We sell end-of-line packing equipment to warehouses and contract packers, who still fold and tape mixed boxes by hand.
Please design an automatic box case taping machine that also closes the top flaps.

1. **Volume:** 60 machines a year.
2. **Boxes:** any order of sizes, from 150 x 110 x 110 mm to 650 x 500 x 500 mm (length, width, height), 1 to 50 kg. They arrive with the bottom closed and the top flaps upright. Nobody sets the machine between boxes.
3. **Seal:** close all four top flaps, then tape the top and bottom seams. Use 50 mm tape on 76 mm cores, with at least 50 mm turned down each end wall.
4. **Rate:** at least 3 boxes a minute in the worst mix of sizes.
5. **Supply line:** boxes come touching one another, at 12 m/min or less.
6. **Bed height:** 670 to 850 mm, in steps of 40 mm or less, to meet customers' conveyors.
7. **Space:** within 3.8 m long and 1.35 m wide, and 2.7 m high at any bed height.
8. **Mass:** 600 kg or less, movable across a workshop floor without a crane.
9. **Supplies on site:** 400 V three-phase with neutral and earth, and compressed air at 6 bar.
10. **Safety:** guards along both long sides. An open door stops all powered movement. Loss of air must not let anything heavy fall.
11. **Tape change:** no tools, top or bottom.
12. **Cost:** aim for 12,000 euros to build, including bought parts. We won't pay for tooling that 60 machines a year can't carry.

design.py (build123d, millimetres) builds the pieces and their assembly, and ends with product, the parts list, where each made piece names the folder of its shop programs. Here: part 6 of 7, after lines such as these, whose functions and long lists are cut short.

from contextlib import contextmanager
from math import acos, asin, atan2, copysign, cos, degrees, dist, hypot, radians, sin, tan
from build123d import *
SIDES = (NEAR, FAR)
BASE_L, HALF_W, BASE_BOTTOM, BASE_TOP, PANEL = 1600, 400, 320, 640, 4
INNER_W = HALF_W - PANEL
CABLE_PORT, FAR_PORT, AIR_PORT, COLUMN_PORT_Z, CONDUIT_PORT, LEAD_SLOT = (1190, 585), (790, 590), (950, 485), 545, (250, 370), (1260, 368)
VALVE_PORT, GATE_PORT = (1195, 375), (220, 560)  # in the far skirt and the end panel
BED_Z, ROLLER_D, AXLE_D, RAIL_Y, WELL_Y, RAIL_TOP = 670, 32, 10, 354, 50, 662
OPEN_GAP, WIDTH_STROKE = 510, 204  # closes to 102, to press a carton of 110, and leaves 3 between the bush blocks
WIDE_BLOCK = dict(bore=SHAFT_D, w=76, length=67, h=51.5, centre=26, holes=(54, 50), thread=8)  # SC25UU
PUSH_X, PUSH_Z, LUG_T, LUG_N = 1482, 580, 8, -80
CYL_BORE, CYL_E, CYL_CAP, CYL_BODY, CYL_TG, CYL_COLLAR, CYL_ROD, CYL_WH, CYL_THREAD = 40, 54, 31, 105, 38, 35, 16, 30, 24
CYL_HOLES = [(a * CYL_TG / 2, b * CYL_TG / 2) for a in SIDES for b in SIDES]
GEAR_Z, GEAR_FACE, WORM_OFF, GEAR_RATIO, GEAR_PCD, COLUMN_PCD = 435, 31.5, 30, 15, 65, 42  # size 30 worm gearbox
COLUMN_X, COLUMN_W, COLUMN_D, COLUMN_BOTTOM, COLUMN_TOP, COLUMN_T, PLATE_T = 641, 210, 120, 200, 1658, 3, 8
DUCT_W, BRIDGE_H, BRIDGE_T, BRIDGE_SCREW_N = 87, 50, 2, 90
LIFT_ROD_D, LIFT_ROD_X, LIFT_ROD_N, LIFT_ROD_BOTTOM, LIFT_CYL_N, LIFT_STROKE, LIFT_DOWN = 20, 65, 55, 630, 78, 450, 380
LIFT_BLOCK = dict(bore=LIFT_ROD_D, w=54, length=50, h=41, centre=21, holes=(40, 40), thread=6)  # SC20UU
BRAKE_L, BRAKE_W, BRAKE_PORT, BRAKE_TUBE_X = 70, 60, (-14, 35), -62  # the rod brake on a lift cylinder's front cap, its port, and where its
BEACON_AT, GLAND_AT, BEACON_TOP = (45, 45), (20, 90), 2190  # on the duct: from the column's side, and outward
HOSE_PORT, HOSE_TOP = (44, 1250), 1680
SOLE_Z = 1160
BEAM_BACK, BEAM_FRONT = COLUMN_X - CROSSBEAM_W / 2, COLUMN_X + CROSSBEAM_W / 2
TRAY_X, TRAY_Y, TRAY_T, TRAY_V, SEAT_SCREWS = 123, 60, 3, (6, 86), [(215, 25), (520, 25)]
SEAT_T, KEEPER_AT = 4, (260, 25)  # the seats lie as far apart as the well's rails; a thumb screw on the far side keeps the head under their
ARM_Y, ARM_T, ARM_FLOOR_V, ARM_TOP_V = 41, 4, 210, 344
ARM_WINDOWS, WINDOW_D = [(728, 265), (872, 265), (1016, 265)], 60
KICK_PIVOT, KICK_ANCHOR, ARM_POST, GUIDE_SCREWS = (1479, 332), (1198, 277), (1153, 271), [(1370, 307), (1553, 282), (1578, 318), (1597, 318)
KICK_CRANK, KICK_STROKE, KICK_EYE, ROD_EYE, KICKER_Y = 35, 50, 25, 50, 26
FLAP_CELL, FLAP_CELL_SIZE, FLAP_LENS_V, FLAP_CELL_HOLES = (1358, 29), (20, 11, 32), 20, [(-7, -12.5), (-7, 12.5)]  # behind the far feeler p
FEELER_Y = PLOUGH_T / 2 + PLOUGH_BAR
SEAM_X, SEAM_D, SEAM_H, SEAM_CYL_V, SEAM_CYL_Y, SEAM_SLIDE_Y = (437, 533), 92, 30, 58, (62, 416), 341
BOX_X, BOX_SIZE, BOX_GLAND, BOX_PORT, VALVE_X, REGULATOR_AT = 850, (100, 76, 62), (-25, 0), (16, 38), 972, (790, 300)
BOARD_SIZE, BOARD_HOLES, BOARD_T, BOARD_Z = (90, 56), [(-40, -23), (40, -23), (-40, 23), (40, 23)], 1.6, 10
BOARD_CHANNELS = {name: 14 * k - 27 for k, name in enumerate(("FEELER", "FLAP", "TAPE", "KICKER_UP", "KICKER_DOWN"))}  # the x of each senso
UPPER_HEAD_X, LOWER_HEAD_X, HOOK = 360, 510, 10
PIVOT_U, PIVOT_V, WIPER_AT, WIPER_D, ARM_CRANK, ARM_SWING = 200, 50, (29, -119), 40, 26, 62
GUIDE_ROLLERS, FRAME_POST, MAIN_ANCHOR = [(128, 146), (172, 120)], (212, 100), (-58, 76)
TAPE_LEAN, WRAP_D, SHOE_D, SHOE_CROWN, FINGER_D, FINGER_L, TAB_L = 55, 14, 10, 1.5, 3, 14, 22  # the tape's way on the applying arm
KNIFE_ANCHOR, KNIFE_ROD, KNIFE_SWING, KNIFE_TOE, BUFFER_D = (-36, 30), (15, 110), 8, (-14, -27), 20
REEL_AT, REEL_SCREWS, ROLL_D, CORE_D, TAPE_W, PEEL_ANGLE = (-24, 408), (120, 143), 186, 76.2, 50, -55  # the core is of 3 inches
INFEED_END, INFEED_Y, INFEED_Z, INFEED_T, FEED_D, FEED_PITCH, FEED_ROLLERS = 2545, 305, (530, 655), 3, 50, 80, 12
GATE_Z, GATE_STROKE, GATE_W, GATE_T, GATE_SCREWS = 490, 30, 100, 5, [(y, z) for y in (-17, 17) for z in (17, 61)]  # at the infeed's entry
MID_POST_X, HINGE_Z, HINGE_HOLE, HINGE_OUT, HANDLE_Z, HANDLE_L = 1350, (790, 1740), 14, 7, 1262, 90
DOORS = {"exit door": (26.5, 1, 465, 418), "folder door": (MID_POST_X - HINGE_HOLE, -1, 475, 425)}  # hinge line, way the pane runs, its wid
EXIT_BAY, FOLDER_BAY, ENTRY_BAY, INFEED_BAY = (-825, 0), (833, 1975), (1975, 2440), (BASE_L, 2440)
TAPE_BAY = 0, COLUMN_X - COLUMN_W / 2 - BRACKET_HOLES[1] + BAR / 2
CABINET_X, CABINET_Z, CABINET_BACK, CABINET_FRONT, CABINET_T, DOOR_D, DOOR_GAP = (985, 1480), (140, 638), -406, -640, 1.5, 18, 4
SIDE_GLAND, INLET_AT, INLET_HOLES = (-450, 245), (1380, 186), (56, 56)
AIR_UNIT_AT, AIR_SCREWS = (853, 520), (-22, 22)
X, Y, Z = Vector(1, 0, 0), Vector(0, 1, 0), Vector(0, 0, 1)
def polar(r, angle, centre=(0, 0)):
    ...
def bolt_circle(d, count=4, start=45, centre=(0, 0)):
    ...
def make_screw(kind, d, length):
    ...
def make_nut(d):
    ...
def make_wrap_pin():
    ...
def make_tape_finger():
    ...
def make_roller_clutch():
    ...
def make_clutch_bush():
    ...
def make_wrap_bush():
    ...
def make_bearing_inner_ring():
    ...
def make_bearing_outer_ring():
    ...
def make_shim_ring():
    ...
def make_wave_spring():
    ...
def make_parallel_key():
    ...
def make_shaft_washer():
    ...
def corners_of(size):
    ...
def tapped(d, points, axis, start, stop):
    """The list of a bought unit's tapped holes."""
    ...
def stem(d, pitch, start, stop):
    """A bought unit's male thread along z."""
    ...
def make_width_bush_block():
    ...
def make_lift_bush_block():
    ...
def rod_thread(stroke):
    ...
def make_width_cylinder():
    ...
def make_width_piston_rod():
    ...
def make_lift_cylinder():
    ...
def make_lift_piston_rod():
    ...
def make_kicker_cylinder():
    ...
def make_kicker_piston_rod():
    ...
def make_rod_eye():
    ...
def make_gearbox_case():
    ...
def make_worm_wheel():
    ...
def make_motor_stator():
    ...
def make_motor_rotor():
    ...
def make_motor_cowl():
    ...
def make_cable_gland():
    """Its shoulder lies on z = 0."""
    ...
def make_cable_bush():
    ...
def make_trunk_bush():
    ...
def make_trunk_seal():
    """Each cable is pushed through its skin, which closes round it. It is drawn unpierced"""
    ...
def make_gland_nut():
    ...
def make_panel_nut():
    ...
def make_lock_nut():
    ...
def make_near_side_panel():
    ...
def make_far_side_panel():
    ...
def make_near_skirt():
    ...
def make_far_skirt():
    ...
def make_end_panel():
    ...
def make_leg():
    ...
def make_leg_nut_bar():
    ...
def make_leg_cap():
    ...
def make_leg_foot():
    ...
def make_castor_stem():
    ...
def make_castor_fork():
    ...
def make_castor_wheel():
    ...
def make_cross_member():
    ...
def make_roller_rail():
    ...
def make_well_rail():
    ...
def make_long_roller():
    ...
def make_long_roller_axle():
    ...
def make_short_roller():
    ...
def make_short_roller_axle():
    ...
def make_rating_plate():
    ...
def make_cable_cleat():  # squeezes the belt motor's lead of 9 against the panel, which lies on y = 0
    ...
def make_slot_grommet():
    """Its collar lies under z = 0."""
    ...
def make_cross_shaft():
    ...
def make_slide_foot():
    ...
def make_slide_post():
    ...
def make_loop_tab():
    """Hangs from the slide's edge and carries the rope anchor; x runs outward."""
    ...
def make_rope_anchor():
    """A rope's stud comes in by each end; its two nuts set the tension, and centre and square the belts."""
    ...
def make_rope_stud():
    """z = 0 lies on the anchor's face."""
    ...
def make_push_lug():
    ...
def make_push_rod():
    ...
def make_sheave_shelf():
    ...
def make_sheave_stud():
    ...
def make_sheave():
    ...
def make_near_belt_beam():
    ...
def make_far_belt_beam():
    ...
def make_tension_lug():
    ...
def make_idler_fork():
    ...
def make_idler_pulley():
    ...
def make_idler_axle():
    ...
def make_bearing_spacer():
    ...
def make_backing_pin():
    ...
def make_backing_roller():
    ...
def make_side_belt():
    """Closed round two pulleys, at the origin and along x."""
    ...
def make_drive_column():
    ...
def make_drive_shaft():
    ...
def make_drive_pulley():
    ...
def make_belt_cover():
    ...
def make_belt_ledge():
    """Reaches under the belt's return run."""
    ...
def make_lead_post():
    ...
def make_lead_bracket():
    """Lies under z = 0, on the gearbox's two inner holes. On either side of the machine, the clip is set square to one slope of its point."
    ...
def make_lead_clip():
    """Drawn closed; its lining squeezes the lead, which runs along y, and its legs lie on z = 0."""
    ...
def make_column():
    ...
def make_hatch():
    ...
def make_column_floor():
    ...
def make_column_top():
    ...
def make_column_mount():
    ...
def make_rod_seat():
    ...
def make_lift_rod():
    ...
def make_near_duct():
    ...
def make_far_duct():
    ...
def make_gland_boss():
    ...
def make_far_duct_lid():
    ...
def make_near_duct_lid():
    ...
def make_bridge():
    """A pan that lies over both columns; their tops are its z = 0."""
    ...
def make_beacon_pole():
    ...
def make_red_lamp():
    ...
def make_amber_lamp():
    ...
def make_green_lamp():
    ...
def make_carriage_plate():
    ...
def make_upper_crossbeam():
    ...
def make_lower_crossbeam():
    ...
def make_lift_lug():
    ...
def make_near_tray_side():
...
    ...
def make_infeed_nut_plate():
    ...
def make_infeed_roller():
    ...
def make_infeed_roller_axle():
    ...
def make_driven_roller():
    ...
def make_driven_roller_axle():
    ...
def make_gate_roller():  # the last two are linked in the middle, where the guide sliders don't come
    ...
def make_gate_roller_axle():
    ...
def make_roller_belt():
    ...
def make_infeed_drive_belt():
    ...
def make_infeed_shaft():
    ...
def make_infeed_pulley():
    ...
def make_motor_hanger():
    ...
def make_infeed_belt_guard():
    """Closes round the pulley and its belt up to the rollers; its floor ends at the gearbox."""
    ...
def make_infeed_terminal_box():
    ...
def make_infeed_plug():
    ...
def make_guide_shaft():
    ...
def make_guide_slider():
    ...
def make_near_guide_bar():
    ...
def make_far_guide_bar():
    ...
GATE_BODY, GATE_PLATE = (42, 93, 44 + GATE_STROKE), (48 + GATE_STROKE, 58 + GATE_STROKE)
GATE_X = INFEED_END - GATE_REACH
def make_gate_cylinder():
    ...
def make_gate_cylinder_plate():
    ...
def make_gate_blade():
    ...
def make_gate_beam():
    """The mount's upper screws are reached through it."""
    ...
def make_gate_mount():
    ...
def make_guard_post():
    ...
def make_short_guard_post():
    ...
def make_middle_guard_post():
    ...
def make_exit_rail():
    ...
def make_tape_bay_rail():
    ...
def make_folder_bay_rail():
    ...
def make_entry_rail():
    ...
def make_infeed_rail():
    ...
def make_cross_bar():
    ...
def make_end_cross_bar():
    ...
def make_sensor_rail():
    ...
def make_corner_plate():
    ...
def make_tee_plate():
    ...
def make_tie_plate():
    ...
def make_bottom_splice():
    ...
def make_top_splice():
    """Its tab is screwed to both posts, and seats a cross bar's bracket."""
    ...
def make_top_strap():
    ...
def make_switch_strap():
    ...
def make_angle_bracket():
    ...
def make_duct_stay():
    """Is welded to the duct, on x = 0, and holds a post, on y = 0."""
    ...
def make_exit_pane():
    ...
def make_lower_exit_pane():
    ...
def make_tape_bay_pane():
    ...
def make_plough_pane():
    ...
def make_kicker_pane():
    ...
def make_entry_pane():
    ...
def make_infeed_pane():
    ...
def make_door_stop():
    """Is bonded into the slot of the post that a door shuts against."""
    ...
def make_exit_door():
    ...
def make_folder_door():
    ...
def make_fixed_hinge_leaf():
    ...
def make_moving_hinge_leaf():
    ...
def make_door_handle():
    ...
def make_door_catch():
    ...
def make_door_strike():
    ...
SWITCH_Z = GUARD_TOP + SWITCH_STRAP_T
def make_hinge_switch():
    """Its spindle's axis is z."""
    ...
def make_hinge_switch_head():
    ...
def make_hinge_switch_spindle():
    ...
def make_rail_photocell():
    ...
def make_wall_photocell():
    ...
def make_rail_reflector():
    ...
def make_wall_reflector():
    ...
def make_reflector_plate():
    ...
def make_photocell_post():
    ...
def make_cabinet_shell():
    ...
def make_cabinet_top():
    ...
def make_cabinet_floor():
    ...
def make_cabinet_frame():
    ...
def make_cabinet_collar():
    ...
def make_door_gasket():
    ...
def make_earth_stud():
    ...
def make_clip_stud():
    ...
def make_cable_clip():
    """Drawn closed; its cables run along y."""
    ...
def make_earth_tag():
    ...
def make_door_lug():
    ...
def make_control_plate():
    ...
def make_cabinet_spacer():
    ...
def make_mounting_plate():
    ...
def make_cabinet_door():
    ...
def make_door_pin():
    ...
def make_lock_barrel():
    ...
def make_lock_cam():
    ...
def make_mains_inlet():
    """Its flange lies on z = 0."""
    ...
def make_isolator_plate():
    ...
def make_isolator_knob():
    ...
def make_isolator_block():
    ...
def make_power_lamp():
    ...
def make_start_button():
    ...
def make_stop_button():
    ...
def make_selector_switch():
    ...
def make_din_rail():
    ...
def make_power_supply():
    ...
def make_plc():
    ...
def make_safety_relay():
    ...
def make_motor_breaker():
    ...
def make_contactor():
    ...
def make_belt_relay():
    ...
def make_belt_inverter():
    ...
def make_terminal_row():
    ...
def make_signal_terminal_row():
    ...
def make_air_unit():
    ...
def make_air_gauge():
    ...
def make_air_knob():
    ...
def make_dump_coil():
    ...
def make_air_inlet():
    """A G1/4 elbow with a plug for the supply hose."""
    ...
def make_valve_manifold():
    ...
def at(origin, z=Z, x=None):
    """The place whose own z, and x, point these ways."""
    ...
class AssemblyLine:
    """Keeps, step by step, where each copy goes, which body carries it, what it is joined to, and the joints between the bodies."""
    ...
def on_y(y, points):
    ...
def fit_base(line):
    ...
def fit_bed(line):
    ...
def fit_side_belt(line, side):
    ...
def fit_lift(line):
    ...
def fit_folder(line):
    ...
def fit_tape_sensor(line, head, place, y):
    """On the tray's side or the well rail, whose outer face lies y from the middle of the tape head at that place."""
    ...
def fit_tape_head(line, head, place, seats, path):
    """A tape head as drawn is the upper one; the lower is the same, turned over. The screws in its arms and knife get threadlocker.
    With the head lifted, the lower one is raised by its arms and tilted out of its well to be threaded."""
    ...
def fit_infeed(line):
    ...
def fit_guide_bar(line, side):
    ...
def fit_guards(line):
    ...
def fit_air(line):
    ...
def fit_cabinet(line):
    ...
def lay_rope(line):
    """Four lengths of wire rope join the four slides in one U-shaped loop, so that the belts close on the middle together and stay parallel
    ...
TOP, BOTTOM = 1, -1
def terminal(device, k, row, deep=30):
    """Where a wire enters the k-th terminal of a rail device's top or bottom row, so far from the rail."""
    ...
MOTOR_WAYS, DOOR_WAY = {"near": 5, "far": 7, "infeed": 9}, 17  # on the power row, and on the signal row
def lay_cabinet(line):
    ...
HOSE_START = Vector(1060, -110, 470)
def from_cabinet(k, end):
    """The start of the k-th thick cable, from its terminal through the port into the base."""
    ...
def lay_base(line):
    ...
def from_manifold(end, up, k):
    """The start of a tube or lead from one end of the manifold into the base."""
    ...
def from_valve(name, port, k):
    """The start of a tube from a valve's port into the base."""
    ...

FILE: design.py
def lay_air(line):
    (x, z), safety = AIR_UNIT_AT, terminal("safety", 7, TOP, 80)
    line.cable(8, TUBE, 24, (x + 56, -HALF_W - 27, z - 32), (x + 56, -HALF_W - 27, 430), (AIR_PORT[0], -HALF_W - 62, 430),
               (AIR_PORT[0], -HALF_W - 62, AIR_PORT[1]), (AIR_PORT[0], -330, AIR_PORT[1]), *from_manifold(-1, -20, 11)[::-1])
    line.cable(4, LEAD, 12, (x + 90, -HALF_W - 27, z + 50), (x + 112, -HALF_W - 27, z + 50), (x + 112, -HALF_W - 27, AIR_PORT[1]),
               (AIR_PORT[0] + 7, -HALF_W - 22, AIR_PORT[1] + 4), (AIR_PORT[0] + 7, -360, AIR_PORT[1] + 4),
               (1040, -360, 510), (1075, -360, 570), (CABLE_PORT[0], -360, CABLE_PORT[1] + 8), (CABLE_PORT[0], safety.Y, CABLE_PORT[1] + 8),
               (safety.X, safety.Y, CABLE_PORT[1]), safety)  # the dump valve's coil
    hose = [HOSE_START + X * 140 - Y * 40, HOSE_START + X * 50 - Y * 40, HOSE_START]
    line.cable(6, TUBE, 18, *from_manifold(1, -20, 12), *hose)  # to the kicker's regulator
    for k in (0, 1):  # the two ports of each cylinder
        y = INNER_W - CYL_CAP / 2 - k * (CYL_BODY + WIDTH_STROKE - CYL_CAP)
        line.cable(6, TUBE, 18, *from_valve("width", k, k), (PUSH_X, y, 400), (PUSH_X, y, PUSH_Z - CYL_E / 2 - 12))
        y, z, port = GATE_PORT[0], GATE_PORT[1] + 8 * k - 4, GATE_Z + 15 + k * GATE_STROKE
        line.cable(6, TUBE, 18, *from_valve("gate", k, 8 + k), (1540, y, 420), (1540, y, z), (1680, y, z), (1780, INFEED_Y - 8, z), (2350, INFEED_Y - 8, z),
                   (2430, 200, GATE_Z + 20), (GATE_X, 200, GATE_Z + 20), (GATE_X, 100, port), (GATE_X, GATE_BODY[1] / 2, port))
        line.cable(4, TUBE, 12, *from_valve("seam", k, 2 + k), *hose)  # to the seam rollers
    foot = COLUMN_BOTTOM + PLATE_T
    for side in SIDES:  # one valve feeds the space under both lift pistons, and one frees both brakes; the space over the pistons breathes through silencers
        port = lambda k: [(COLUMN_X + 8 * k - 4, side * y, z) for y, z in ((280, 435 - 8 * k), (300, COLUMN_PORT_Z))]
        n = HALF_W + LIFT_CYL_N - 35
        line.cable(6, TUBE, 18, *from_valve("lift", 0, 4), *port(0), (COLUMN_X - 4, side * n, COLUMN_PORT_Z), (COLUMN_X, side * n, foot + CYL_CAP / 2 + 6.5))
        x, n, z = COLUMN_X + side * BRAKE_TUBE_X, HALF_W + LIFT_CYL_N - BRAKE_PORT[0], foot + CYL_BODY + LIFT_STROKE + BRAKE_PORT[1]
        line.cable(6, TUBE, 18, *from_valve("brake", 1, 5), *port(1), (COLUMN_X + 4, side * (HALF_W + 32), COLUMN_PORT_Z), (x, side * (HALF_W + 32), COLUMN_PORT_Z + 12),
                   (x, side * n, COLUMN_PORT_Z + 12), (x, side * n, z), (COLUMN_X - side * (BRAKE_W / 2 + 12), side * n, z))

def lay_columns(line):
    x, lid = COLUMN_X + COLUMN_W / 2, COLUMN_TOP + BRIDGE_T
    gland, pole = (x + GLAND_AT[0], -HALF_W - GLAND_AT[1]), (x + BEACON_AT[0], -HALF_W - BEACON_AT[1])
    end = terminal("signal", DOOR_WAY, BOTTOM, 25)  # the conduit carries the beacon's lead and both door switches'
    line.cable(14, LEAD, 200, end, (end.X, end.Y, 170), (1100, SIDE_GLAND[0], 170), (1030, *SIDE_GLAND),
               (CABINET_X[0] - 28, *SIDE_GLAND), (765, -470, SIDE_GLAND[1]), (765, -470, 700))
    line.cable(6, "grey plastic", 18, (765, -467, 700), (765, -467, 1500), (*pole, 1580), (*pole, lid + 200))
    for k, (hinge, way, _, _) in enumerate(DOORS.values()):
        start, rear, inside, end = (hinge, -HALF_W - HINGE_OUT + 76, SWITCH_Z + 15), -305, -360, gland[0] + 7 * k - 3.5
        down = TAPE_BAY[1] - 40 if way > 0 else FOLDER_BAY[0] + 45
        line.cable(5, "grey plastic", 15, start, (hinge, rear, start[2]), (hinge + way * 30, rear, 1845), (hinge + way * 70, inside, 1865),
                   (down, inside, 1865), (down, inside, lid + 5), (end, inside, lid + 5), (end, -450, lid + 5),
                   (end, -455, lid + 50), (end, gland[1], lid + 50), (end, gland[1], 1500), (762 + 6 * k, -473, 1400), (762 + 6 * k, -473, 700))
    # the head's multicore cable and its three air tubes run in one sleeve, and in a conduit between the two glands
    hose, box, roof = x + HOSE_PORT[0], BOX_X + BOX_GLAND[0], SOLE_Z + ARM_TOP_V - 1
    mouths = (hose, HALF_W + 3 - 28, HOSE_PORT[1]), (box, 0, roof + BOX_SIZE[2] + 28)
    line.cable(7, "grey plastic", 21, *from_cabinet(1, terminal("signal", 3, TOP)), HOSE_START + X * 50 - Y * 40, HOSE_START)
    line.cable(14, LEAD, 60, HOSE_START, (FAR_PORT[0], 200, HOSE_START.Z), (FAR_PORT[0], 280, FAR_PORT[1]), (FAR_PORT[0], 420, FAR_PORT[1]),
               (hose, 490, FAR_PORT[1]), (hose, 490, HOSE_PORT[1]), mouths[0])
    line.cable(20, LEAD, 150, mouths[0], (hose, 300, HOSE_PORT[1]), (hose, 290, HOSE_TOP), "lift", (box, 0, HOSE_TOP), mouths[1])
    line.cable(7, "grey plastic", 21, "lift", mouths[1], (box, 0, roof + 41), (BOX_X - 19, 19, roof + 25), (BOX_X - 19, 19, roof + BOARD_Z + BOARD_T))
    core, sleeve, conduit, tail = line.cables[-4:]
    core["through"] += sleeve["through"][1:] + conduit["through"][1:] + tail["through"][1:]
    line.cables.pop()


def lay_head(line):
    with line.within(Pos(0, 0, SOLE_Z), "lift"):
        roof = ARM_TOP_V - 1
        out = lambda dy, dv: [(BOX_X + dx, BOX_PORT[0] + dy, roof + BOX_PORT[1] + dv) for dx in (25, 68)]
        hose = [(BOX_X + BOX_GLAND[0], 0, roof + v) for v in (BOX_SIZE[2] + 28, BOX_PORT[1] - 4)]
        socket = lambda x, y=-20: [(BOX_X + x, y, roof + BOARD_Z + BOARD_T), (BOX_X + x, y, roof + 38)]
        line.cable(3, LEAD, 25, *socket(24, 19), *out(0, 7)[1:], (925, 8, roof + 112), (VALVE_X, 0, roof + 112), (VALVE_X, 0, roof + 72))
        anchor = Vector(KICK_ANCHOR[0], 0, KICK_ANCHOR[1])
        way = (Vector(KICK_PIVOT[0] + KICK_PIN[0], 0, KICK_PIVOT[1] + KICK_PIN[1]) - anchor).normalized()
        for k in (0, 1):
            port, (x, y) = anchor + way * (KICK_EYE + CYL_CAP / 2 + k * (CYL_BODY + KICK_STROKE - CYL_CAP)) + way.cross(Y) * (CYL_E / 2 + 12), TUBE_PORTS[1]
            y += 7 * k - 3.5
            line.cable(6, TUBE, 18, (VALVE_X + 22, 16 * k - 8, roof + 46), (VALVE_X + 22, 16 * k - 8, roof + 85), (x + 16, y, roof + 85), (x, y, roof + 20),
                       (x, y, roof - 45), (1150, y, 325), (port.X - 40, y, port.Z + 18),
                       "kicker cylinder", port + way.cross(Y) * 22, port)
        x, y = TUBE_PORTS[0]
        down = lambda k, v: [*out(*polar(5, 90 * k + 45)), (*polar(5, 90 * k + 45, (x, y)), roof + 20), (*polar(5, 90 * k + 45, (x, y)), v)]
        line.cable(4, "grey plastic", 12, *socket(BOARD_CHANNELS["FEELER"]), *down(0, 250), (1060, 15, 250), (1060, 15, 165), (FEELER_SWITCH[0], 15, 165),
                   (FEELER_SWITCH[0], -17, 100), (FEELER_SWITCH[0], -17, FEELER_SWITCH[1] + 14))
        cell, lane = FLAP_CELL[0] - FLAP_CELL_SIZE[0] / 2, FEELER_Y + 3 + FLAP_CELL_SIZE[1] / 2
        line.cable(4, "grey plastic", 12, *socket(BOARD_CHANNELS["FLAP"]), *down(0.5, 256), (1066, 21, 256), (1066, 21, 171), (cell - 70, 21, 171), (cell - 30, lane, 171),
                   (cell - 30, lane, FLAP_CELL[1]), (cell, lane, FLAP_CELL[1]))
        lane = TRAY_Y + 9
        line.cable(4, "grey plastic", 12, *socket(BOARD_CHANNELS["TAPE"]), *down(1, 240), (650, 20, 150), (600, lane, 100), (315, lane, 100), (315, lane, TAPE_SENSOR[1]),
                   (UPPER_HEAD_X + TAPE_SENSOR[0] + 16, lane, TAPE_SENSOR[1]))
        for k, channel in enumerate(("KICKER_UP", "KICKER_DOWN")):  # the kicker cylinder's reed switches
            reed = anchor + way * (KICK_EYE + CYL_CAP + 10 + k * KICK_STROKE) + Y * (CYL_E / 2 - 2)
            line.cable(3, "grey plastic", 9, *socket(BOARD_CHANNELS[channel]), *out(0, -2 * k), (x, y, roof + 20), (x, y, 285 + 4 * k), (1160, 33, 300 + 4 * k),
                       "kicker cylinder", reed + Y * 8, reed)
        for k, side in enumerate(SIDES):
            line.cable(4, TUBE, 12, *hose, *down(2 + k, 225), (650, side * 20, 125), (BEAM_BACK - 13, side * 85, 125),
                       (BEAM_BACK - 13, side * 85, SEAM_CYL_V + SEAM_CYL_SIZE[1] / 2))
        inlet = REGULATOR_AT[0] - 20, -70, REGULATOR_AT[1] - 40
        line.cable(6, TUBE, 18, *hose, *out(0, 0), (x, y, roof + 20), (x, y, 255), (ARM_WINDOWS[0][0], 0, 255), (ARM_WINDOWS[0][0], *inlet[1:]), inlet)
        line.cable(6, TUBE, 18, (REGULATOR_AT[0] + 20, -70, REGULATOR_AT[1] - 40), (ARM_WINDOWS[1][0], -70, REGULATOR_AT[1] - 40), (ARM_WINDOWS[1][0], y, 275),
                   (x, y, 275), (x, y, roof + 22), (VALVE_X - 31, 0, roof + 22))


def lay_tape(line, head):
    """From the roll's underside, under the clutch roller, over the guide roller and behind the wrap roller, through the fingers to the applying roller,
    with its sticky side out."""
    wheels = [(polar(ROLL_D / 2, PEEL_ANGLE, REEL_AT), 1), *zip(GUIDE_ROLLERS, (10, -10)), (WRAP_AT, WRAP_D / 2), (wiper(1), -WIPER_D / 2)]
    spots = []
    for (a, ra), (b, rb) in zip(wheels, wheels[1:]):
        ra, rb = (r + TAPE_OFF * r / abs(r) for r in (ra, rb))
        angle = degrees(atan2(b[1] - a[1], b[0] - a[0])) + degrees(acos((rb - ra) / dist(a, b))) - 90
        spots += [(polar(r, angle - 90, centre), angle) for centre, r in ((a, ra), (b, rb))]
    spots.append((on_tape(-TAB_L, 0), TAPE_LEAN - 90))
    line.cables.append({"d": 1, "finish": "#ddd6c4 plastic", "through": [
        [line.body if k < 5 else f"{head} applying arm", line.point(on_y(0, [spot])[0]), line.way(on_y(0, [polar(1, angle)])[0])] for k, (spot, angle) in enumerate(spots)]})


LEAD, WIRE, EARTH, TUBE = "black rubber", "dark blue plastic", "green plastic", "black plastic"


def assemble():
    line = AssemblyLine()
    fit_base(line)
    fit_air(line)
    fit_cabinet(line)
    lower, upper = Pos(LOWER_HEAD_X, 0, BED_Z) * Rot(180, 0, 0), Pos(UPPER_HEAD_X, 0, SOLE_Z)
    fit_tape_sensor(line, "lower", lower, WELL_Y + PANEL)
    fit_bed(line)
    fit_tape_head(line, "lower", lower, ["Well rail-1", "Well rail-2"], [X * HOOK, -Z * 520])
    fit_lift(line)
    fit_infeed(line)
    for side in SIDES:
        fit_side_belt(line, side)
        fit_guide_bar(line, side)
    fit_folder(line)
    with line.within(body="lift"):
        fit_tape_sensor(line, "upper", upper, TRAY_Y)
        fit_tape_head(line, "upper", upper, ["Near tape seat-1", "Far tape seat-1"], [X * HOOK, Z * 185, -X * 500])
        line.put("Keeper screw", at((KEEPER_AT[0], TRAY_Y, SOLE_Z + KEEPER_AT[1]), Y), Y, KEEPER_L + 4)
    fit_guards(line)
    for lay in (lay_rope, lay_cabinet, lay_base, lay_air, lay_columns, lay_head):
        lay(line)
    return line


# One carton at a time: the next waits on the supply line, at the gate, upstream of all that closes, sinks or swings. That line runs at 12 m/min at most and the infeed at 23,
# so a gap opens behind the carton that is let in, and the gate, pressing lightly under it, rises into the gap. The infeed stops whenever the belts do.
# 1. The belts close on the carton, with 200 N each. Their cylinder's transmitter gives its width W; its flaps stand W / 2 high.
# The belts run at 24 m/min, and their inverter slows them to stop within 3. A carton is sized first and kicked after, standing still each time:
# 2, x = 1343, under the feeler, and the ski leans the front flap back. The head creeps down at 60 mm/s and folds it.
#    The feeler's switch answers 12 over the carton; the rod brakes close within 60 ms, and the sole rests 7 to 11 over it. The feeler leaves room from 5, and the knife cuts to 14.
# 3. Its rear wall goes on to x = 1400 + 0.6 W; the shortest carton's is still upstream of that. The kicker lays the rear flap down,
#    and stays down until the belts have carried the flap under the ski.
# The head sinks by its own weight against 1.8 bar under the pistons, so with 260 N at most; the creep valve throttles that air, and the lift valve gives 6 bar to raise it.
def show_step(k, gate=GATE_STROKE, width=0, lift=0, feeler=0, kicker=0, taping=0):
    """Where the joints stand after the k-th step of a carton's passage."""
    move = {"gate": gate, "near width": width, "near seam": width, "far seam": width, "lift": lift, "feeler": feeler, "kicker": kicker}
    move.update({joint: 450 * k for joint in ("infeed", "near belt", "far belt")})
    for head in ("upper", "lower"):
        move.update({f"{head} wiping arm": taping * ARM_SWING, f"{head} knife": taping * KNIFE_SWING, f"{head} blade guard": taping * 100, f"{head} reel": -300 * (k > 4)})
    return move


BLUE, SLATE, GREY = "#0c2a78 paint", "#323c66 paint", "#a6abad paint"
ZINC, GALVANISED, ANODISED = "zinc steel", "zinc steel", "anodised aluminium"
GEARMOTOR = "worm gearbox 15:1, size 30, with IEC 63 B14 induction motor 0.12 kW, 1350 rpm, 400 V, 0.45 A"
BEACON = "stack light 44, red, amber and green, on a pole with an M12 foot, 24 V 3 W"
WIDTH_CYLINDER = "ISO air cylinder 40 x 204, magnetic piston, 754 N at 6 bar, with flow controls and a position transmitter"
LIFT_CYLINDER = "ISO air cylinder 40 x 450 with a spring-applied rod brake for 880 N, magnetic piston, 754 N at 6 bar, with flow controls and reed switches"
HINGE_SWITCH = "safety hinge switch with a long spindle, 2 NC, 24 V 2 A"
ISOLATOR = "door operator for a load-break switch, red on yellow, lockable, 68 x 68"
AIR_UNIT = "air service unit G1/4: shut-off valve, filter regulator with gauge, dump valve 24 V 3 W"
STOPPER = "guided stopper air cylinder 25 x 30, guide rods of 16 in plain bearings, 294 N at 6 bar"
GATE_ROLLER = "conveyor roller 50 x 603 with a middle and two end belt grooves, zinc-plated, axle 12 tapped M6"
SEAM_CYLINDER = "rodless air cylinder 18 x 204 with a recirculating ball guide for 50 N m, both ports at one end, 153 N at 6 bar"
CASTOR = "swivel castor with brake, 80 x 28 polyurethane, stem M12, 200 kg"

if __name__ == "__main__":
    line = assemble()
    assembly = Compound(children=[
        *line.copies("End panel", make_end_panel()),  # End panel
        *line.copies("Lead post", make_lead_post()),  # Lead post
        *line.copies("Lead clip", make_lead_clip()),  # Lead clip
        *line.copies("Near side panel", make_near_side_panel()),  # Near side panel
        *line.copies("Button screw M6x12", make_screw("Button screw", 6, 12)),  # Button screw M6x12
        *line.copies("Earth tag", make_earth_tag()),  # Earth tag
        *line.copies("Nut M6", make_nut(6)),  # Nut M6
        *line.copies("Roller rail", make_roller_rail()),  # Roller rail
        *line.copies("Sheave shelf", make_sheave_shelf()),  # Sheave shelf
        *line.copies("Cross member", make_cross_member()),  # Cross member
        *line.copies("Well rail", make_well_rail()),  # Well rail
        *line.copies("Sheave stud", make_sheave_stud()),  # Sheave stud
        *line.copies("Sheave", make_sheave()),  # Sheave
        *line.copies("Nut M8", make_nut(8)),  # Nut M8
        *line.copies("Cross shaft", make_cross_shaft()),  # Cross shaft
        *line.copies("Width bush block", make_width_bush_block()),  # Width bush block
        *line.copies("Slide foot", make_slide_foot()),  # Slide foot
        *line.copies("Slide post", make_slide_post()),  # Slide post
        *line.copies("Cap screw M8x20", make_screw("Cap screw", 8, 20)),  # Cap screw M8x20
        *line.copies("Loop tab", make_loop_tab()),  # Loop tab
        *line.copies("Rope anchor", make_rope_anchor()),  # Rope anchor
        *line.copies("Rope stud", make_rope_stud()),  # Rope stud
        *line.copies("Push lug", make_push_lug()),  # Push lug
        *line.copies("Width cylinder", make_width_cylinder()),  # Width cylinder
        *line.copies("Width piston rod", make_width_piston_rod()),  # Width piston rod
        *line.copies("Push rod", make_push_rod()),  # Push rod
        *line.copies("Hexagon bolt M10x25", make_screw("Hexagon bolt", 10, 25)),  # Hexagon bolt M10x25
        *line.copies("Far side panel", make_far_side_panel()),  # Far side panel
        *line.copies("Cap screw M6x16", make_screw("Cap screw", 6, 16)),  # Cap screw M6x16
        *line.copies("Gate cylinder", make_gate_cylinder()),  # Gate cylinder
        *line.copies("Gate cylinder plate", make_gate_cylinder_plate()),  # Gate cylinder plate
        *line.copies("Gate blade", make_gate_blade()),  # Gate blade
        *line.copies("Button screw M8x16", make_screw("Button screw", 8, 16)),  # Button screw M8x16
        *line.copies("Button screw M8x20", make_screw("Button screw", 8, 20)),  # Button screw M8x20
        *line.copies("Near skirt", make_near_skirt()),  # Near skirt
        *line.copies("Button screw M5x10", make_screw("Button screw", 5, 10)),  # Button screw M5x10
        *line.copies("Slot grommet", make_slot_grommet()),  # Slot grommet
        *line.copies("Cable cleat", make_cable_cleat()),  # Cable cleat
        *line.copies("Button screw M5x20", make_screw("Button screw", 5, 20)),  # Button screw M5x20
        *line.copies("Far skirt", make_far_skirt()),  # Far skirt
        *line.copies("Cable bush", make_cable_bush()),  # Cable bush
        *line.copies("Rating plate", make_rating_plate()),  # Rating plate
        *line.copies("Leg", make_leg()),  # Leg
        *line.copies("Leg foot", make_leg_foot()),  # Leg foot
        *line.copies("Leg nut bar", make_leg_nut_bar()),  # Leg nut bar
        *line.copies("Leg cap", make_leg_cap()),  # Leg cap
        *line.copies("Castor stem", make_castor_stem()),  # Castor stem
        *line.copies("Castor fork", make_castor_fork()),  # Castor fork
        *line.copies("Castor wheel", make_castor_wheel()),  # Castor wheel
        *line.copies("Hexagon bolt M10x20", make_screw("Hexagon bolt", 10, 20)),  # Hexagon bolt M10x20
        *line.copies("Air unit", make_air_unit()),  # Air unit
        *line.copies("Air gauge", make_air_gauge()),  # Air gauge
        *line.copies("Air knob", make_air_knob()),  # Air knob
        *line.copies("Dump coil", make_dump_coil()),  # Dump coil
        *line.copies("Air inlet", make_air_inlet()),  # Air inlet
        *line.copies("Hexagon bolt M6x12", make_screw("Hexagon bolt", 6, 12)),  # Hexagon bolt M6x12
        *line.copies("Valve manifold", make_valve_manifold()),  # Valve manifold
        *line.copies("Cabinet shell", make_cabinet_shell()),  # Cabinet shell
        *line.copies("Cabinet frame", make_cabinet_frame()),  # Cabinet frame
        *line.copies("Cabinet collar", make_cabinet_collar()),  # Cabinet collar
        *line.copies("Door lug", make_door_lug()),  # Door lug
        *line.copies("Cabinet top", make_cabinet_top()),  # Cabinet top
        *line.copies("Cabinet floor", make_cabinet_floor()),  # Cabinet floor
        *line.copies("Cabinet spacer", make_cabinet_spacer()),  # Cabinet spacer
        *line.copies("Cable gland", make_cable_gland()),  # Cable gland
        *line.copies("Gland nut", make_gland_nut()),  # Gland nut
        *line.copies("Mains inlet", make_mains_inlet()),  # Mains inlet
        *line.copies("Button screw M5x12", make_screw("Button screw", 5, 12)),  # Button screw M5x12
        *line.copies("Nut M5", make_nut(5)),  # Nut M5
        *line.copies("Mounting plate", make_mounting_plate()),  # Mounting plate
        *line.copies("DIN rail", make_din_rail()),  # DIN rail
        *line.copies("Button screw M4x5", make_screw("Button screw", 4, 5)),  # Button screw M4x5
        *line.copies("Power supply", make_power_supply()),  # Power supply
        *line.copies("PLC", make_plc()),  # PLC
        *line.copies("Safety relay", make_safety_relay()),  # Safety relay
        *line.copies("Belt relay", make_belt_relay()),  # Belt relay
        *line.copies("Belt inverter", make_belt_inverter()),  # Belt inverter
        *line.copies("Motor breaker", make_motor_breaker()),  # Motor breaker
        *line.copies("Contactor", make_contactor()),  # Contactor
        *line.copies("Terminal row", make_terminal_row()),  # Terminal row
        *line.copies("Signal terminal row", make_signal_terminal_row()),  # Signal terminal row
        *line.copies("Hexagon bolt M8x25", make_screw("Hexagon bolt", 8, 25)),  # Hexagon bolt M8x25
        *line.copies("Trunk bush", make_trunk_bush()),  # Trunk bush
        *line.copies("Trunk seal", make_trunk_seal()),  # Trunk seal
        *line.copies("Control plate", make_control_plate()),  # Control plate
        *line.copies("Power lamp", make_power_lamp()),  # Power lamp
        *line.copies("Panel nut", make_panel_nut()),  # Panel nut
        *line.copies("Start button", make_start_button()),  # Start button
        *line.copies("Stop button", make_stop_button()),  # Stop button
        *line.copies("Selector switch", make_selector_switch()),  # Selector switch
        *line.copies("Cabinet door", make_cabinet_door()),  # Cabinet door
        *line.copies("Earth stud", make_earth_stud()),  # Earth stud
        *line.copies("Clip stud", make_clip_stud()),  # Clip stud
        *line.copies("Cable clip", make_cable_clip()),  # Cable clip
        *line.copies("Door gasket", make_door_gasket()),  # Door gasket
        *line.copies("Isolator plate", make_isolator_plate()),  # Isolator plate
        *line.copies("Isolator knob", make_isolator_knob()),  # Isolator knob
        *line.copies("Isolator block", make_isolator_block()),  # Isolator block
        *line.copies("Lock barrel", make_lock_barrel()),  # Lock barrel
        *line.copies("Lock nut", make_lock_nut()),  # Lock nut
        *line.copies("Lock cam", make_lock_cam()),  # Lock cam
        *line.copies("Door pin", make_door_pin()),  # Door pin
        *line.copies("Long roller axle", make_long_roller_axle()),  # Long roller axle
        *line.copies("Long roller", make_long_roller()),  # Long roller
        *line.copies("Short roller axle", make_short_roller_axle()),  # Short roller axle
        *line.copies("Short roller", make_short_roller()),  # Short roller
        *line.copies("Applying cheek", make_applying_cheek()),  # Applying cheek
        *line.copies("Applying hub", make_applying_hub()),  # Applying hub
        *line.copies("Blade guard", make_blade_guard()),  # Blade guard
        *line.copies("Blade guard wing", make_blade_guard_wing()),  # Blade guard wing
        *line.copies("Blade guard pin", make_blade_guard_pin()),  # Blade guard pin
        *line.copies("Blade guard spring", make_blade_guard_spring()),  # Blade guard spring
        *line.copies("Tape shoe", make_tape_shoe()),  # Tape shoe
        *line.copies("Wrap roller", make_wrap_roller()),  # Wrap roller
        *line.copies("Wrap bush", make_wrap_bush()),  # Wrap bush
        *line.copies("Wrap pin", make_wrap_pin()),  # Wrap pin
        *line.copies("Tape finger", make_tape_finger()),  # Tape finger
        *line.copies("Arm post", make_arm_post()),  # Arm post
        *line.copies("Wiper roller", make_wiper_roller()),  # Wiper roller
        *line.copies("Wiping cheek", make_wiping_cheek()),  # Wiping cheek
        *line.copies("Wiping hub", make_wiping_hub()),  # Wiping hub
        *line.copies("Arm link", make_arm_link()),  # Arm link
        *line.copies("Link bush", make_link_bush()),  # Link bush
        *line.copies("Link sleeve", make_link_sleeve()),  # Link sleeve
        *line.copies("Flange screw M5x16", make_screw("Flange screw", 5, 16)),  # Flange screw M5x16
        *line.copies("Button screw M5x16", make_screw("Button screw", 5, 16)),  # Button screw M5x16
        *line.copies("Stop sleeve", make_stop_sleeve()),  # Stop sleeve
        *line.copies("Cap screw M5x25", make_screw("Cap screw", 5, 25)),  # Cap screw M5x25
        *line.copies("Blade holder", make_blade_holder()),  # Blade holder
        *line.copies("Knife cheek", make_knife_cheek()),  # Knife cheek
        *line.copies("Blade", make_blade()),  # Blade
        *line.copies("Knife post", make_knife_post()),  # Knife post
        *line.copies("Cap screw M5x12", make_screw("Cap screw", 5, 12)),  # Cap screw M5x12
        *line.copies("Pivot post", make_pivot_post()),  # Pivot post
        *line.copies("Rear pivot post", make_rear_pivot_post()),  # Rear pivot post
        *line.copies("Pin collar", make_pin_collar()),  # Pin collar
        *line.copies("Tape head plate", make_tape_head_plate()),  # Tape head plate
        *line.copies("Tape head post", make_tape_head_post()),  # Tape head post
        *line.copies("Knife buffer", make_knife_buffer()),  # Knife buffer
        *line.copies("Guide roller", make_guide_roller()),  # Guide roller
        *line.copies("Clutch post", make_clutch_post()),  # Clutch post
        *line.copies("Clutch roller", make_clutch_roller()),  # Clutch roller
        *line.copies("Roller clutch", make_roller_clutch()),  # Roller clutch
        *line.copies("Clutch bush", make_clutch_bush()),  # Clutch bush
        *line.copies("Main spring", make_main_spring()),  # Main spring
        *line.copies("Knife spring", make_knife_spring()),  # Knife spring
        *line.copies("Reel hub", make_reel_hub()),  # Reel hub
        *line.copies("Reel disc", make_reel_disc()),  # Reel disc
        *line.copies("Reflector dot", make_reflector_dot()),  # Reflector dot
        *line.copies("Button screw M4x10", make_screw("Button screw", 4, 10)),  # Button screw M4x10
        *line.copies("Core spring", make_core_spring()),  # Core spring
        *line.copies("Tape roll", make_tape_roll()),  # Tape roll
        *line.copies("Wave spring", make_wave_spring()),  # Wave spring
        *line.copies("Reel spindle", make_reel_spindle()),  # Reel spindle
        *line.copies("Brake washer", make_brake_washer()),  # Brake washer
        *line.copies("Reel arm", make_reel_arm()),  # Reel arm
        *line.copies("Button screw M6x16", make_screw("Button screw", 6, 16)),  # Button screw M6x16
        *line.copies("Button screw M6x10", make_screw("Button screw", 6, 10)),  # Button screw M6x10
        *line.copies("Column", make_column()),  # Column
        *line.copies("Column floor", make_column_floor()),  # Column floor
        *line.copies("Rod seat", make_rod_seat()),  # Rod seat
        *line.copies("Column top", make_column_top()),  # Column top
        *line.copies("Column mount", make_column_mount()),  # Column mount
        *line.copies("Near duct", make_near_duct()),  # Near duct
        *line.copies("Near duct lid", make_near_duct_lid()),  # Near duct lid
        *line.copies("Lift cylinder", make_lift_cylinder()),  # Lift cylinder
        *line.copies("Lift piston rod", make_lift_piston_rod()),  # Lift piston rod
        *line.copies("Cap screw M6x20", make_screw("Cap screw", 6, 20)),  # Cap screw M6x20
        *line.copies("Hexagon bolt M8x12", make_screw("Hexagon bolt", 8, 12)),  # Hexagon bolt M8x12
        *line.copies("Lower crossbeam", make_lower_crossbeam()),  # Lower crossbeam
        *line.copies("Beam plate", make_beam_plate()),  # Beam plate
        *line.copies("Far beam plate", make_far_beam_plate()),  # Far beam plate
        *line.copies("Upper crossbeam", make_upper_crossbeam()),  # Upper crossbeam
        *line.copies("Beam roof", make_beam_roof()),  # Beam roof
        *line.copies("Beam floor", make_beam_floor()),  # Beam floor
        *line.copies("Near tray side", make_near_tray_side()),  # Near tray side
        *line.copies("Far tray side", make_far_tray_side()),  # Far tray side
        *line.copies("Seat pad", make_seat_pad()),  # Seat pad
        *line.copies("Carriage plate", make_carriage_plate()),  # Carriage plate
        *line.copies("Lift lug", make_lift_lug()),  # Lift lug
        *line.copies("Lift bush block", make_lift_bush_block()),  # Lift bush block
        *line.copies("Far duct", make_far_duct()),  # Far duct
        *line.copies("Far duct lid", make_far_duct_lid()),  # Far duct lid
        *line.copies("Gland boss", make_gland_boss()),  # Gland boss
        *line.copies("Nut M12", make_nut(12)),  # Nut M12
        *line.copies("Lift rod", make_lift_rod()),  # Lift rod
        *line.copies("Hatch", make_hatch()),  # Hatch
        *line.copies("Button screw M3x6", make_screw("Button screw", 3, 6)),  # Button screw M3x6
        *line.copies("Button screw M3x4", make_screw("Button screw", 3, 4)),  # Button screw M3x4
        *line.copies("Bridge", make_bridge()),  # Bridge
        *line.copies("Button screw M8x10", make_screw("Button screw", 8, 10)),  # Button screw M8x10
        *line.copies("Beacon pole", make_beacon_pole()),  # Beacon pole
        *line.copies("Red lamp", make_red_lamp()),  # Red lamp
        *line.copies("Amber lamp", make_amber_lamp()),  # Amber lamp
        *line.copies("Green lamp", make_green_lamp()),  # Green lamp
        *line.copies("Near infeed channel", make_near_infeed_channel()),  # Near infeed channel
        *line.copies("Motor hanger", make_motor_hanger()),  # Motor hanger
        *line.copies("Gearbox case", make_gearbox_case()),  # Gearbox case
        *line.copies("Worm wheel", make_worm_wheel()),  # Worm wheel
        *line.copies("Motor stator", make_motor_stator()),  # Motor stator
        *line.copies("Motor rotor", make_motor_rotor()),  # Motor rotor
        *line.copies("Motor cowl", make_motor_cowl()),  # Motor cowl
        *line.copies("Cap screw M6x12", make_screw("Cap screw", 6, 12)),  # Cap screw M6x12
        *line.copies("Infeed shaft", make_infeed_shaft()),  # Infeed shaft
        *line.copies("Parallel key", make_parallel_key()),  # Parallel key
        *line.copies("Infeed pulley", make_infeed_pulley()),  # Infeed pulley
        *line.copies("Shaft washer", make_shaft_washer()),  # Shaft washer
        *line.copies("Infeed terminal box", make_infeed_terminal_box()),  # Infeed terminal box
        *line.copies("Infeed plug", make_infeed_plug()),  # Infeed plug
        *line.copies("Infeed leg", make_infeed_leg()),  # Infeed leg
        *line.copies("Infeed rung", make_infeed_rung()),  # Infeed rung
        *line.copies("Gate beam", make_gate_beam()),  # Gate beam
        *line.copies("Gate mount", make_gate_mount()),  # Gate mount
        *line.copies("Infeed nut plate", make_infeed_nut_plate()),  # Infeed nut plate
        *line.copies("Infeed leg plug", make_infeed_leg_plug()),  # Infeed leg plug
        *line.copies("Infeed stilt", make_infeed_stilt()),  # Infeed stilt
        *line.copies("Infeed foot", make_infeed_foot()),  # Infeed foot
        *line.copies("Button screw M8x60", make_screw("Button screw", 8, 60)),  # Button screw M8x60
        *line.copies("Guide shaft", make_guide_shaft()),  # Guide shaft
        *line.copies("Guide slider", make_guide_slider()),  # Guide slider
        *line.copies("Far infeed channel", make_far_infeed_channel()),  # Far infeed channel
        *line.copies("Infeed tie", make_infeed_tie()),  # Infeed tie
        *line.copies("Hexagon bolt M8x16", make_screw("Hexagon bolt", 8, 16)),  # Hexagon bolt M8x16
        *line.copies("Infeed roller axle", make_infeed_roller_axle()),  # Infeed roller axle
        *line.copies("Infeed roller", make_infeed_roller()),  # Infeed roller
        *line.copies("Driven roller axle", make_driven_roller_axle()),  # Driven roller axle

        *line.copies("Gate roller", make_gate_roller()),  # Gate roller
        *line.copies("Gate roller axle", make_gate_roller_axle()),  # Gate roller axle
        *line.copies("Driven roller", make_driven_roller()),  # Driven roller
        *line.copies("Infeed drive belt", make_infeed_drive_belt()),  # Infeed drive belt
        *line.copies("Roller belt", make_roller_belt()),  # Roller belt
        *line.copies("Infeed belt guard", make_infeed_belt_guard()),  # Infeed belt guard
        *line.copies("Button screw M4x6", make_screw("Button screw", 4, 6)),  # Button screw M4x6
        *line.copies("Near belt beam", make_near_belt_beam()),  # Near belt beam
        *line.copies("Tension lug", make_tension_lug()),  # Tension lug
        *line.copies("Idler pulley", make_idler_pulley()),  # Idler pulley
        *line.copies("Bearing spacer", make_bearing_spacer()),  # Bearing spacer
        *line.copies("Bearing inner ring", make_bearing_inner_ring()),  # Bearing inner ring
        *line.copies("Bearing outer ring", make_bearing_outer_ring()),  # Bearing outer ring
        *line.copies("Shim ring", make_shim_ring()),  # Shim ring
        *line.copies("Idler fork", make_idler_fork()),  # Idler fork
        *line.copies("Hexagon bolt M8x80", make_screw("Hexagon bolt", 8, 80)),  # Hexagon bolt M8x80
        *line.copies("Idler axle", make_idler_axle()),  # Idler axle
        *line.copies("Backing roller", make_backing_roller()),  # Backing roller
        *line.copies("Backing pin", make_backing_pin()),  # Backing pin
        *line.copies("Drive shaft", make_drive_shaft()),  # Drive shaft
        *line.copies("Drive column", make_drive_column()),  # Drive column
        *line.copies("Lead bracket", make_lead_bracket()),  # Lead bracket
        *line.copies("Lead bracket screw, thread lock", make_screw("Cap screw", 6, 12)),  # Lead bracket screw, thread lock
        *line.copies("Drive pulley", make_drive_pulley()),  # Drive pulley
        *line.copies("Side belt", make_side_belt()),  # Side belt
        *line.copies("Belt cover", make_belt_cover()),  # Belt cover
        *line.copies("Belt ledge", make_belt_ledge()),  # Belt ledge
        *line.copies("Button screw M5x8", make_screw("Button screw", 5, 8)),  # Button screw M5x8
        *line.copies("Near guide bar", make_near_guide_bar()),  # Near guide bar
        *line.copies("Button screw M6x8", make_screw("Button screw", 6, 8)),  # Button screw M6x8
        *line.copies("Far belt beam", make_far_belt_beam()),  # Far belt beam
        *line.copies("Far guide bar", make_far_guide_bar()),  # Far guide bar
        *line.copies("Beam post", make_beam_post()),  # Beam post
        *line.copies("Anchor post", make_anchor_post()),  # Anchor post
        *line.copies("Post spigot", make_post_spigot()),  # Post spigot
        *line.copies("Kicker hub", make_kicker_hub()),  # Kicker hub
        *line.copies("Kicker cheek", make_kicker_cheek()),  # Kicker cheek
        *line.copies("Kicker paddle", make_kicker_paddle()),  # Kicker paddle
        *line.copies("Kicker bush", make_kicker_bush()),  # Kicker bush
        *line.copies("Kicker cylinder", make_kicker_cylinder()),  # Kicker cylinder
        *line.copies("Kicker piston rod", make_kicker_piston_rod()),  # Kicker piston rod
        *line.copies("Rod eye", make_rod_eye()),  # Rod eye
        *line.copies("Crank pin", make_crank_pin()),  # Crank pin
        *line.copies("Crank sleeve", make_crank_sleeve()),  # Crank sleeve
        *line.copies("Anchor sleeve", make_anchor_sleeve()),  # Anchor sleeve
        *line.copies("Arm guide", make_arm_guide()),  # Arm guide
        *line.copies("Button screw M4x12", make_screw("Button screw", 4, 12)),  # Button screw M4x12
        *line.copies("Hood roof", make_hood_roof()),  # Hood roof
        *line.copies("Hood cheek", make_hood_cheek()),  # Hood cheek
        *line.copies("Rod hanger", make_rod_hanger()),  # Rod hanger
        *line.copies("Near folding rod", make_near_folding_rod()),  # Near folding rod
        *line.copies("Near rod stay", make_near_rod_stay()),  # Near rod stay
        *line.copies("Far folding rod", make_far_folding_rod()),  # Far folding rod
        *line.copies("Far rod stay", make_far_rod_stay()),  # Far rod stay
        *line.copies("Cap screw M4x8", make_screw("Cap screw", 4, 8)),  # Cap screw M4x8
        *line.copies("Plough", make_plough()),  # Plough
        *line.copies("Plough sole", make_plough_sole()),  # Plough sole
        *line.copies("Plough bar", make_plough_bar()),  # Plough bar
        *line.copies("Button screw M6x60", make_screw("Button screw", 6, 60)),  # Button screw M6x60
        *line.copies("Feeler plate", make_feeler_plate()),  # Feeler plate
        *line.copies("Feeler switch", make_feeler_switch()),  # Feeler switch
        *line.copies("Feeler post", make_feeler_post()),  # Feeler post
        *line.copies("Feeler hub", make_feeler_hub()),  # Feeler hub
        *line.copies("Feeler blade", make_feeler_blade()),  # Feeler blade
        *line.copies("Feeler pin", make_feeler_pin()),  # Feeler pin
        *line.copies("Feeler vane", make_feeler_vane()),  # Feeler vane
        *line.copies("Feeler spring", make_feeler_spring()),  # Feeler spring
        *line.copies("Button screw M6x70", make_screw("Button screw", 6, 70)),  # Button screw M6x70
        *line.copies("Feeler stop pin", make_feeler_stop_pin()),  # Feeler stop pin
        *line.copies("Flap nose", make_flap_nose()),  # Flap nose
        *line.copies("Flap photocell", make_flap_photocell()),  # Flap photocell
        *line.copies("Cap screw M6x35", make_screw("Cap screw", 6, 35)),  # Cap screw M6x35
        *line.copies("Near tape seat", make_near_tape_seat()),  # Near tape seat
        *line.copies("Far tape seat", make_far_tape_seat()),  # Far tape seat
        *line.copies("Keeper screw", make_keeper_screw()),  # Keeper screw
        *line.copies("Seam cylinder", make_seam_cylinder()),  # Seam cylinder
        *line.copies("Seam carriage", make_seam_carriage()),  # Seam carriage
        *line.copies("Cap screw M5x70", make_screw("Cap screw", 5, 70)),  # Cap screw M5x70
        *line.copies("Near seam bracket", make_near_seam_bracket()),  # Near seam bracket
        *line.copies("Seam roller", make_seam_roller()),  # Seam roller
        *line.copies("Seam pin", make_seam_pin()),  # Seam pin
        *line.copies("Far seam bracket", make_far_seam_bracket()),  # Far seam bracket
        *line.copies("Junction box", make_junction_box()),  # Junction box
        *line.copies("Button screw M4x8", make_screw("Button screw", 4, 8)),  # Button screw M4x8
        *line.copies("Head board", make_head_board()),  # Head board
        *line.copies("Cap screw M3x8", make_screw("Cap screw", 3, 8)),  # Cap screw M3x8
        *line.copies("Cap screw M3x16", make_screw("Cap screw", 3, 16)),  # Cap screw M3x16
        *line.copies("Junction box lid", make_junction_box_lid()),  # Junction box lid
        *line.copies("Kicker valve", make_kicker_valve()),  # Kicker valve
        *line.copies("Valve silencer", make_valve_silencer()),  # Valve silencer
        *line.copies("Cap screw M4x25", make_screw("Cap screw", 4, 25)),  # Cap screw M4x25
        *line.copies("Head regulator", make_head_regulator()),  # Head regulator
        *line.copies("Tape sensor post", make_tape_sensor_post()),  # Tape sensor post
        *line.copies("Wall photocell", make_wall_photocell()),  # Wall photocell
        *line.copies("Button screw M5x25", make_screw("Button screw", 5, 25)),  # Button screw M5x25
        *line.copies("Guard post", make_guard_post()),  # Guard post
        *line.copies("Tape bay rail", make_tape_bay_rail()),  # Tape bay rail
        *line.copies("Corner plate", make_corner_plate()),  # Corner plate
        *line.copies("Reflector plate", make_reflector_plate()),  # Reflector plate
        *line.copies("Wall reflector", make_wall_reflector()),  # Wall reflector
        *line.copies("Folder bay rail", make_folder_bay_rail()),  # Folder bay rail
        *line.copies("Middle guard post", make_middle_guard_post()),  # Middle guard post
        *line.copies("Kicker pane", make_kicker_pane()),  # Kicker pane
        *line.copies("Tee plate", make_tee_plate()),  # Tee plate
        *line.copies("Cap screw M5x20", make_screw("Cap screw", 5, 20)),  # Cap screw M5x20
        *line.copies("Short guard post", make_short_guard_post()),  # Short guard post
        *line.copies("Exit rail", make_exit_rail()),  # Exit rail
        *line.copies("Lower exit pane", make_lower_exit_pane()),  # Lower exit pane
        *line.copies("Angle bracket", make_angle_bracket()),  # Angle bracket
        *line.copies("Infeed rail", make_infeed_rail()),  # Infeed rail
        *line.copies("Infeed pane", make_infeed_pane()),  # Infeed pane
        *line.copies("Exit pane", make_exit_pane()),  # Exit pane
        *line.copies("Entry rail", make_entry_rail()),  # Entry rail
        *line.copies("Entry pane", make_entry_pane()),  # Entry pane
        *line.copies("Tie plate", make_tie_plate()),  # Tie plate
        *line.copies("Bottom splice", make_bottom_splice()),  # Bottom splice
        *line.copies("Top splice", make_top_splice()),  # Top splice
        *line.copies("Duct stay", make_duct_stay()),  # Duct stay
        *line.copies("Top strap", make_top_strap()),  # Top strap
        *line.copies("Sensor rail", make_sensor_rail()),  # Sensor rail
        *line.copies("Button screw M5x40", make_screw("Button screw", 5, 40)),  # Button screw M5x40
        *line.copies("Rail photocell", make_rail_photocell()),  # Rail photocell
        *line.copies("Button screw M5x35", make_screw("Button screw", 5, 35)),  # Button screw M5x35
        *line.copies("Tape bay pane", make_tape_bay_pane()),  # Tape bay pane
        *line.copies("Photocell post", make_photocell_post()),  # Photocell post
        *line.copies("Plough pane", make_plough_pane()),  # Plough pane
        *line.copies("Rail reflector", make_rail_reflector()),  # Rail reflector
        *line.copies("Cross bar", make_cross_bar()),  # Cross bar
        *line.copies("End cross bar", make_end_cross_bar()),  # End cross bar
        *line.copies("Door catch", make_door_catch()),  # Door catch
        *line.copies("Button screw M5x30", make_screw("Button screw", 5, 30)),  # Button screw M5x30
        *line.copies("Exit door", make_exit_door()),  # Exit door
        *line.copies("Door stop", make_door_stop()),  # Door stop
        *line.copies("Door strike", make_door_strike()),  # Door strike
        *line.copies("Door handle", make_door_handle()),  # Door handle
        *line.copies("Fixed hinge leaf", make_fixed_hinge_leaf()),  # Fixed hinge leaf
        *line.copies("Moving hinge leaf", make_moving_hinge_leaf()),  # Moving hinge leaf
        *line.copies("Switch strap", make_switch_strap()),  # Switch strap
        *line.copies("Hinge switch", make_hinge_switch()),  # Hinge switch
        *line.copies("Hinge switch head", make_hinge_switch_head()),  # Hinge switch head
        *line.copies("Hinge switch spindle", make_hinge_switch_spindle()),  # Hinge switch spindle
        *line.copies("Folder door", make_folder_door()),  # Folder door
    ])
    product = {
        "name": "Automatic self-sizing carton sealer with top flap folder",
        "yearly": 60,
        "pieces": {
            "Bearing inner ring": {"bought": "BEARING 6002"},
            "Bearing outer ring": {"bought": "BEARING 6002"},
            "Shim ring": {"bought": "shim ring 15 x 21 x 1, steel, DIN 988", "finish": "steel", "grams": 1},
            "Wave spring": {"bought": "wave spring washer 13 x 22, 2.5 high when free, 60 N at 1.0, spring steel", "finish": "blackened steel", "grams": 1},
            "Parallel key": {"bought": "parallel key DIN6885 A 5 x 5 x 25, steel C45", "finish": "steel", "grams": 5},
            "Shaft washer": {"bought": "heavy shaft end washer 6.4 x 20 x 3, zinc steel", "finish": "zinc steel", "grams": 7},
            "Width bush block": {"bought": "linear ball bush in an aluminium block, type SC25UU, 980 N", "finish": "anodised aluminium", "grams": 600,
                                 "threads": tapped(8, corners_of(WIDE_BLOCK["holes"]), "z", 26, 8)},
            "Lift bush block": {"bought": "linear ball bush in an aluminium block, type SC20UU, 882 N", "finish": "anodised aluminium", "grams": 255,
                                "threads": tapped(6, corners_of(LIFT_BLOCK["holes"]), "z", 21, 7.5)},
            "Width cylinder": {"bought": WIDTH_CYLINDER, "finish": "anodised aluminium", "grams": 1000, "threads": tapped(6, CYL_HOLES, "z", 0, 16)},
            "Width piston rod": {"bought": WIDTH_CYLINDER, "finish": "chrome", "grams": 540, "threads": rod_thread(WIDTH_STROKE)},
            "Lift cylinder": {"bought": LIFT_CYLINDER, "finish": "anodised aluminium", "grams": 2400, "threads": tapped(6, CYL_HOLES, "z", 0, 16)},
            "Lift piston rod": {"bought": LIFT_CYLINDER, "finish": "chrome", "grams": 1040, "threads": rod_thread(LIFT_STROKE + BRAKE_L)},
            "Kicker cylinder": {"bought": "ISO air cylinder 40 x 50 with rear eye, cushioned, 754 N at 6 bar, with flow controls and reed switches",
                                "finish": "anodised aluminium", "grams": 780},
            "Kicker piston rod": {"bought": "ISO air cylinder 40 x 50 with rear eye, cushioned, 754 N at 6 bar, with flow controls and reed switches",
                                  "finish": "chrome", "grams": 300, "threads": rod_thread(KICK_STROKE)},
            "Rod eye": {"bought": "rod end, female, M12 x 1.25, bore 12", "finish": "zinc steel", "grams": 115, "threads": tapped(12, [(0, 0)], "z", 0, 26)},
            "Gearbox case": {"bought": GEARMOTOR, "finish": "aluminium", "grams": 850, "threads": [*tapped(6, bolt_circle(GEAR_PCD), "z", GEAR_FACE, 20),
                *tapped(6, bolt_circle(GEAR_PCD), "z", -GEAR_FACE, -20)]},
            "Worm wheel": {"bought": GEARMOTOR, "finish": "bronze", "grams": 320},
            "Motor stator": {"bought": GEARMOTOR, "finish": "grey paint", "grams": 3100},
            "Motor rotor": {"bought": GEARMOTOR, "finish": "steel", "grams": 1000},
            "Motor cowl": {"bought": GEARMOTOR, "finish": "grey paint", "grams": 130},
            "Cable gland": {"bought": "conduit gland M20 x 1.5, long thread, nylon", "finish": "black plastic", "grams": 14, "threads": stem(20, 1.5, 0, -14)},
            "Cable bush": {"bought": "push-in sleeve grommet for a 25 hole, 12 long, EPDM rubber", "finish": "black rubber", "grams": 2},
            "Trunk bush": {"bought": "push-in sleeve grommet for a 54 hole, 17 long, EPDM rubber", "finish": "black rubber", "grams": 7},
            "Trunk seal": {"bought": "push-in membrane grommet for a 54 hole, 17 long, for up to 16 cables, EPDM rubber", "finish": "black rubber", "grams": 12},
            "Gland nut": {"bought": "lock nut M20 x 1.5, nylon", "finish": "black plastic", "grams": 2, "threads": tapped(20, [(0, 0)], "z", 0, 5)},
            "Panel nut": {"bought": "fixing ring M22 x 1.5 for panel controls", "finish": "grey plastic", "grams": 3,
                          "threads": tapped(22, [(0, 0)], "z", 0, 5)},
            "Lock nut": {"bought": "fixing nut M19 x 1 for a cabinet lock", "finish": "zinc steel", "grams": 7, "threads": tapped(19, [(0, 0)], "z", 0, 5)},
            "Near side panel": {"folder": "near_side_panel", "material": "mild steel S235", "finish": BLUE},
            "Far side panel": {"folder": "far_side_panel", "material": "mild steel S235", "finish": BLUE},
            "Near skirt": {"folder": "near_skirt", "material": "mild steel S235", "finish": BLUE},
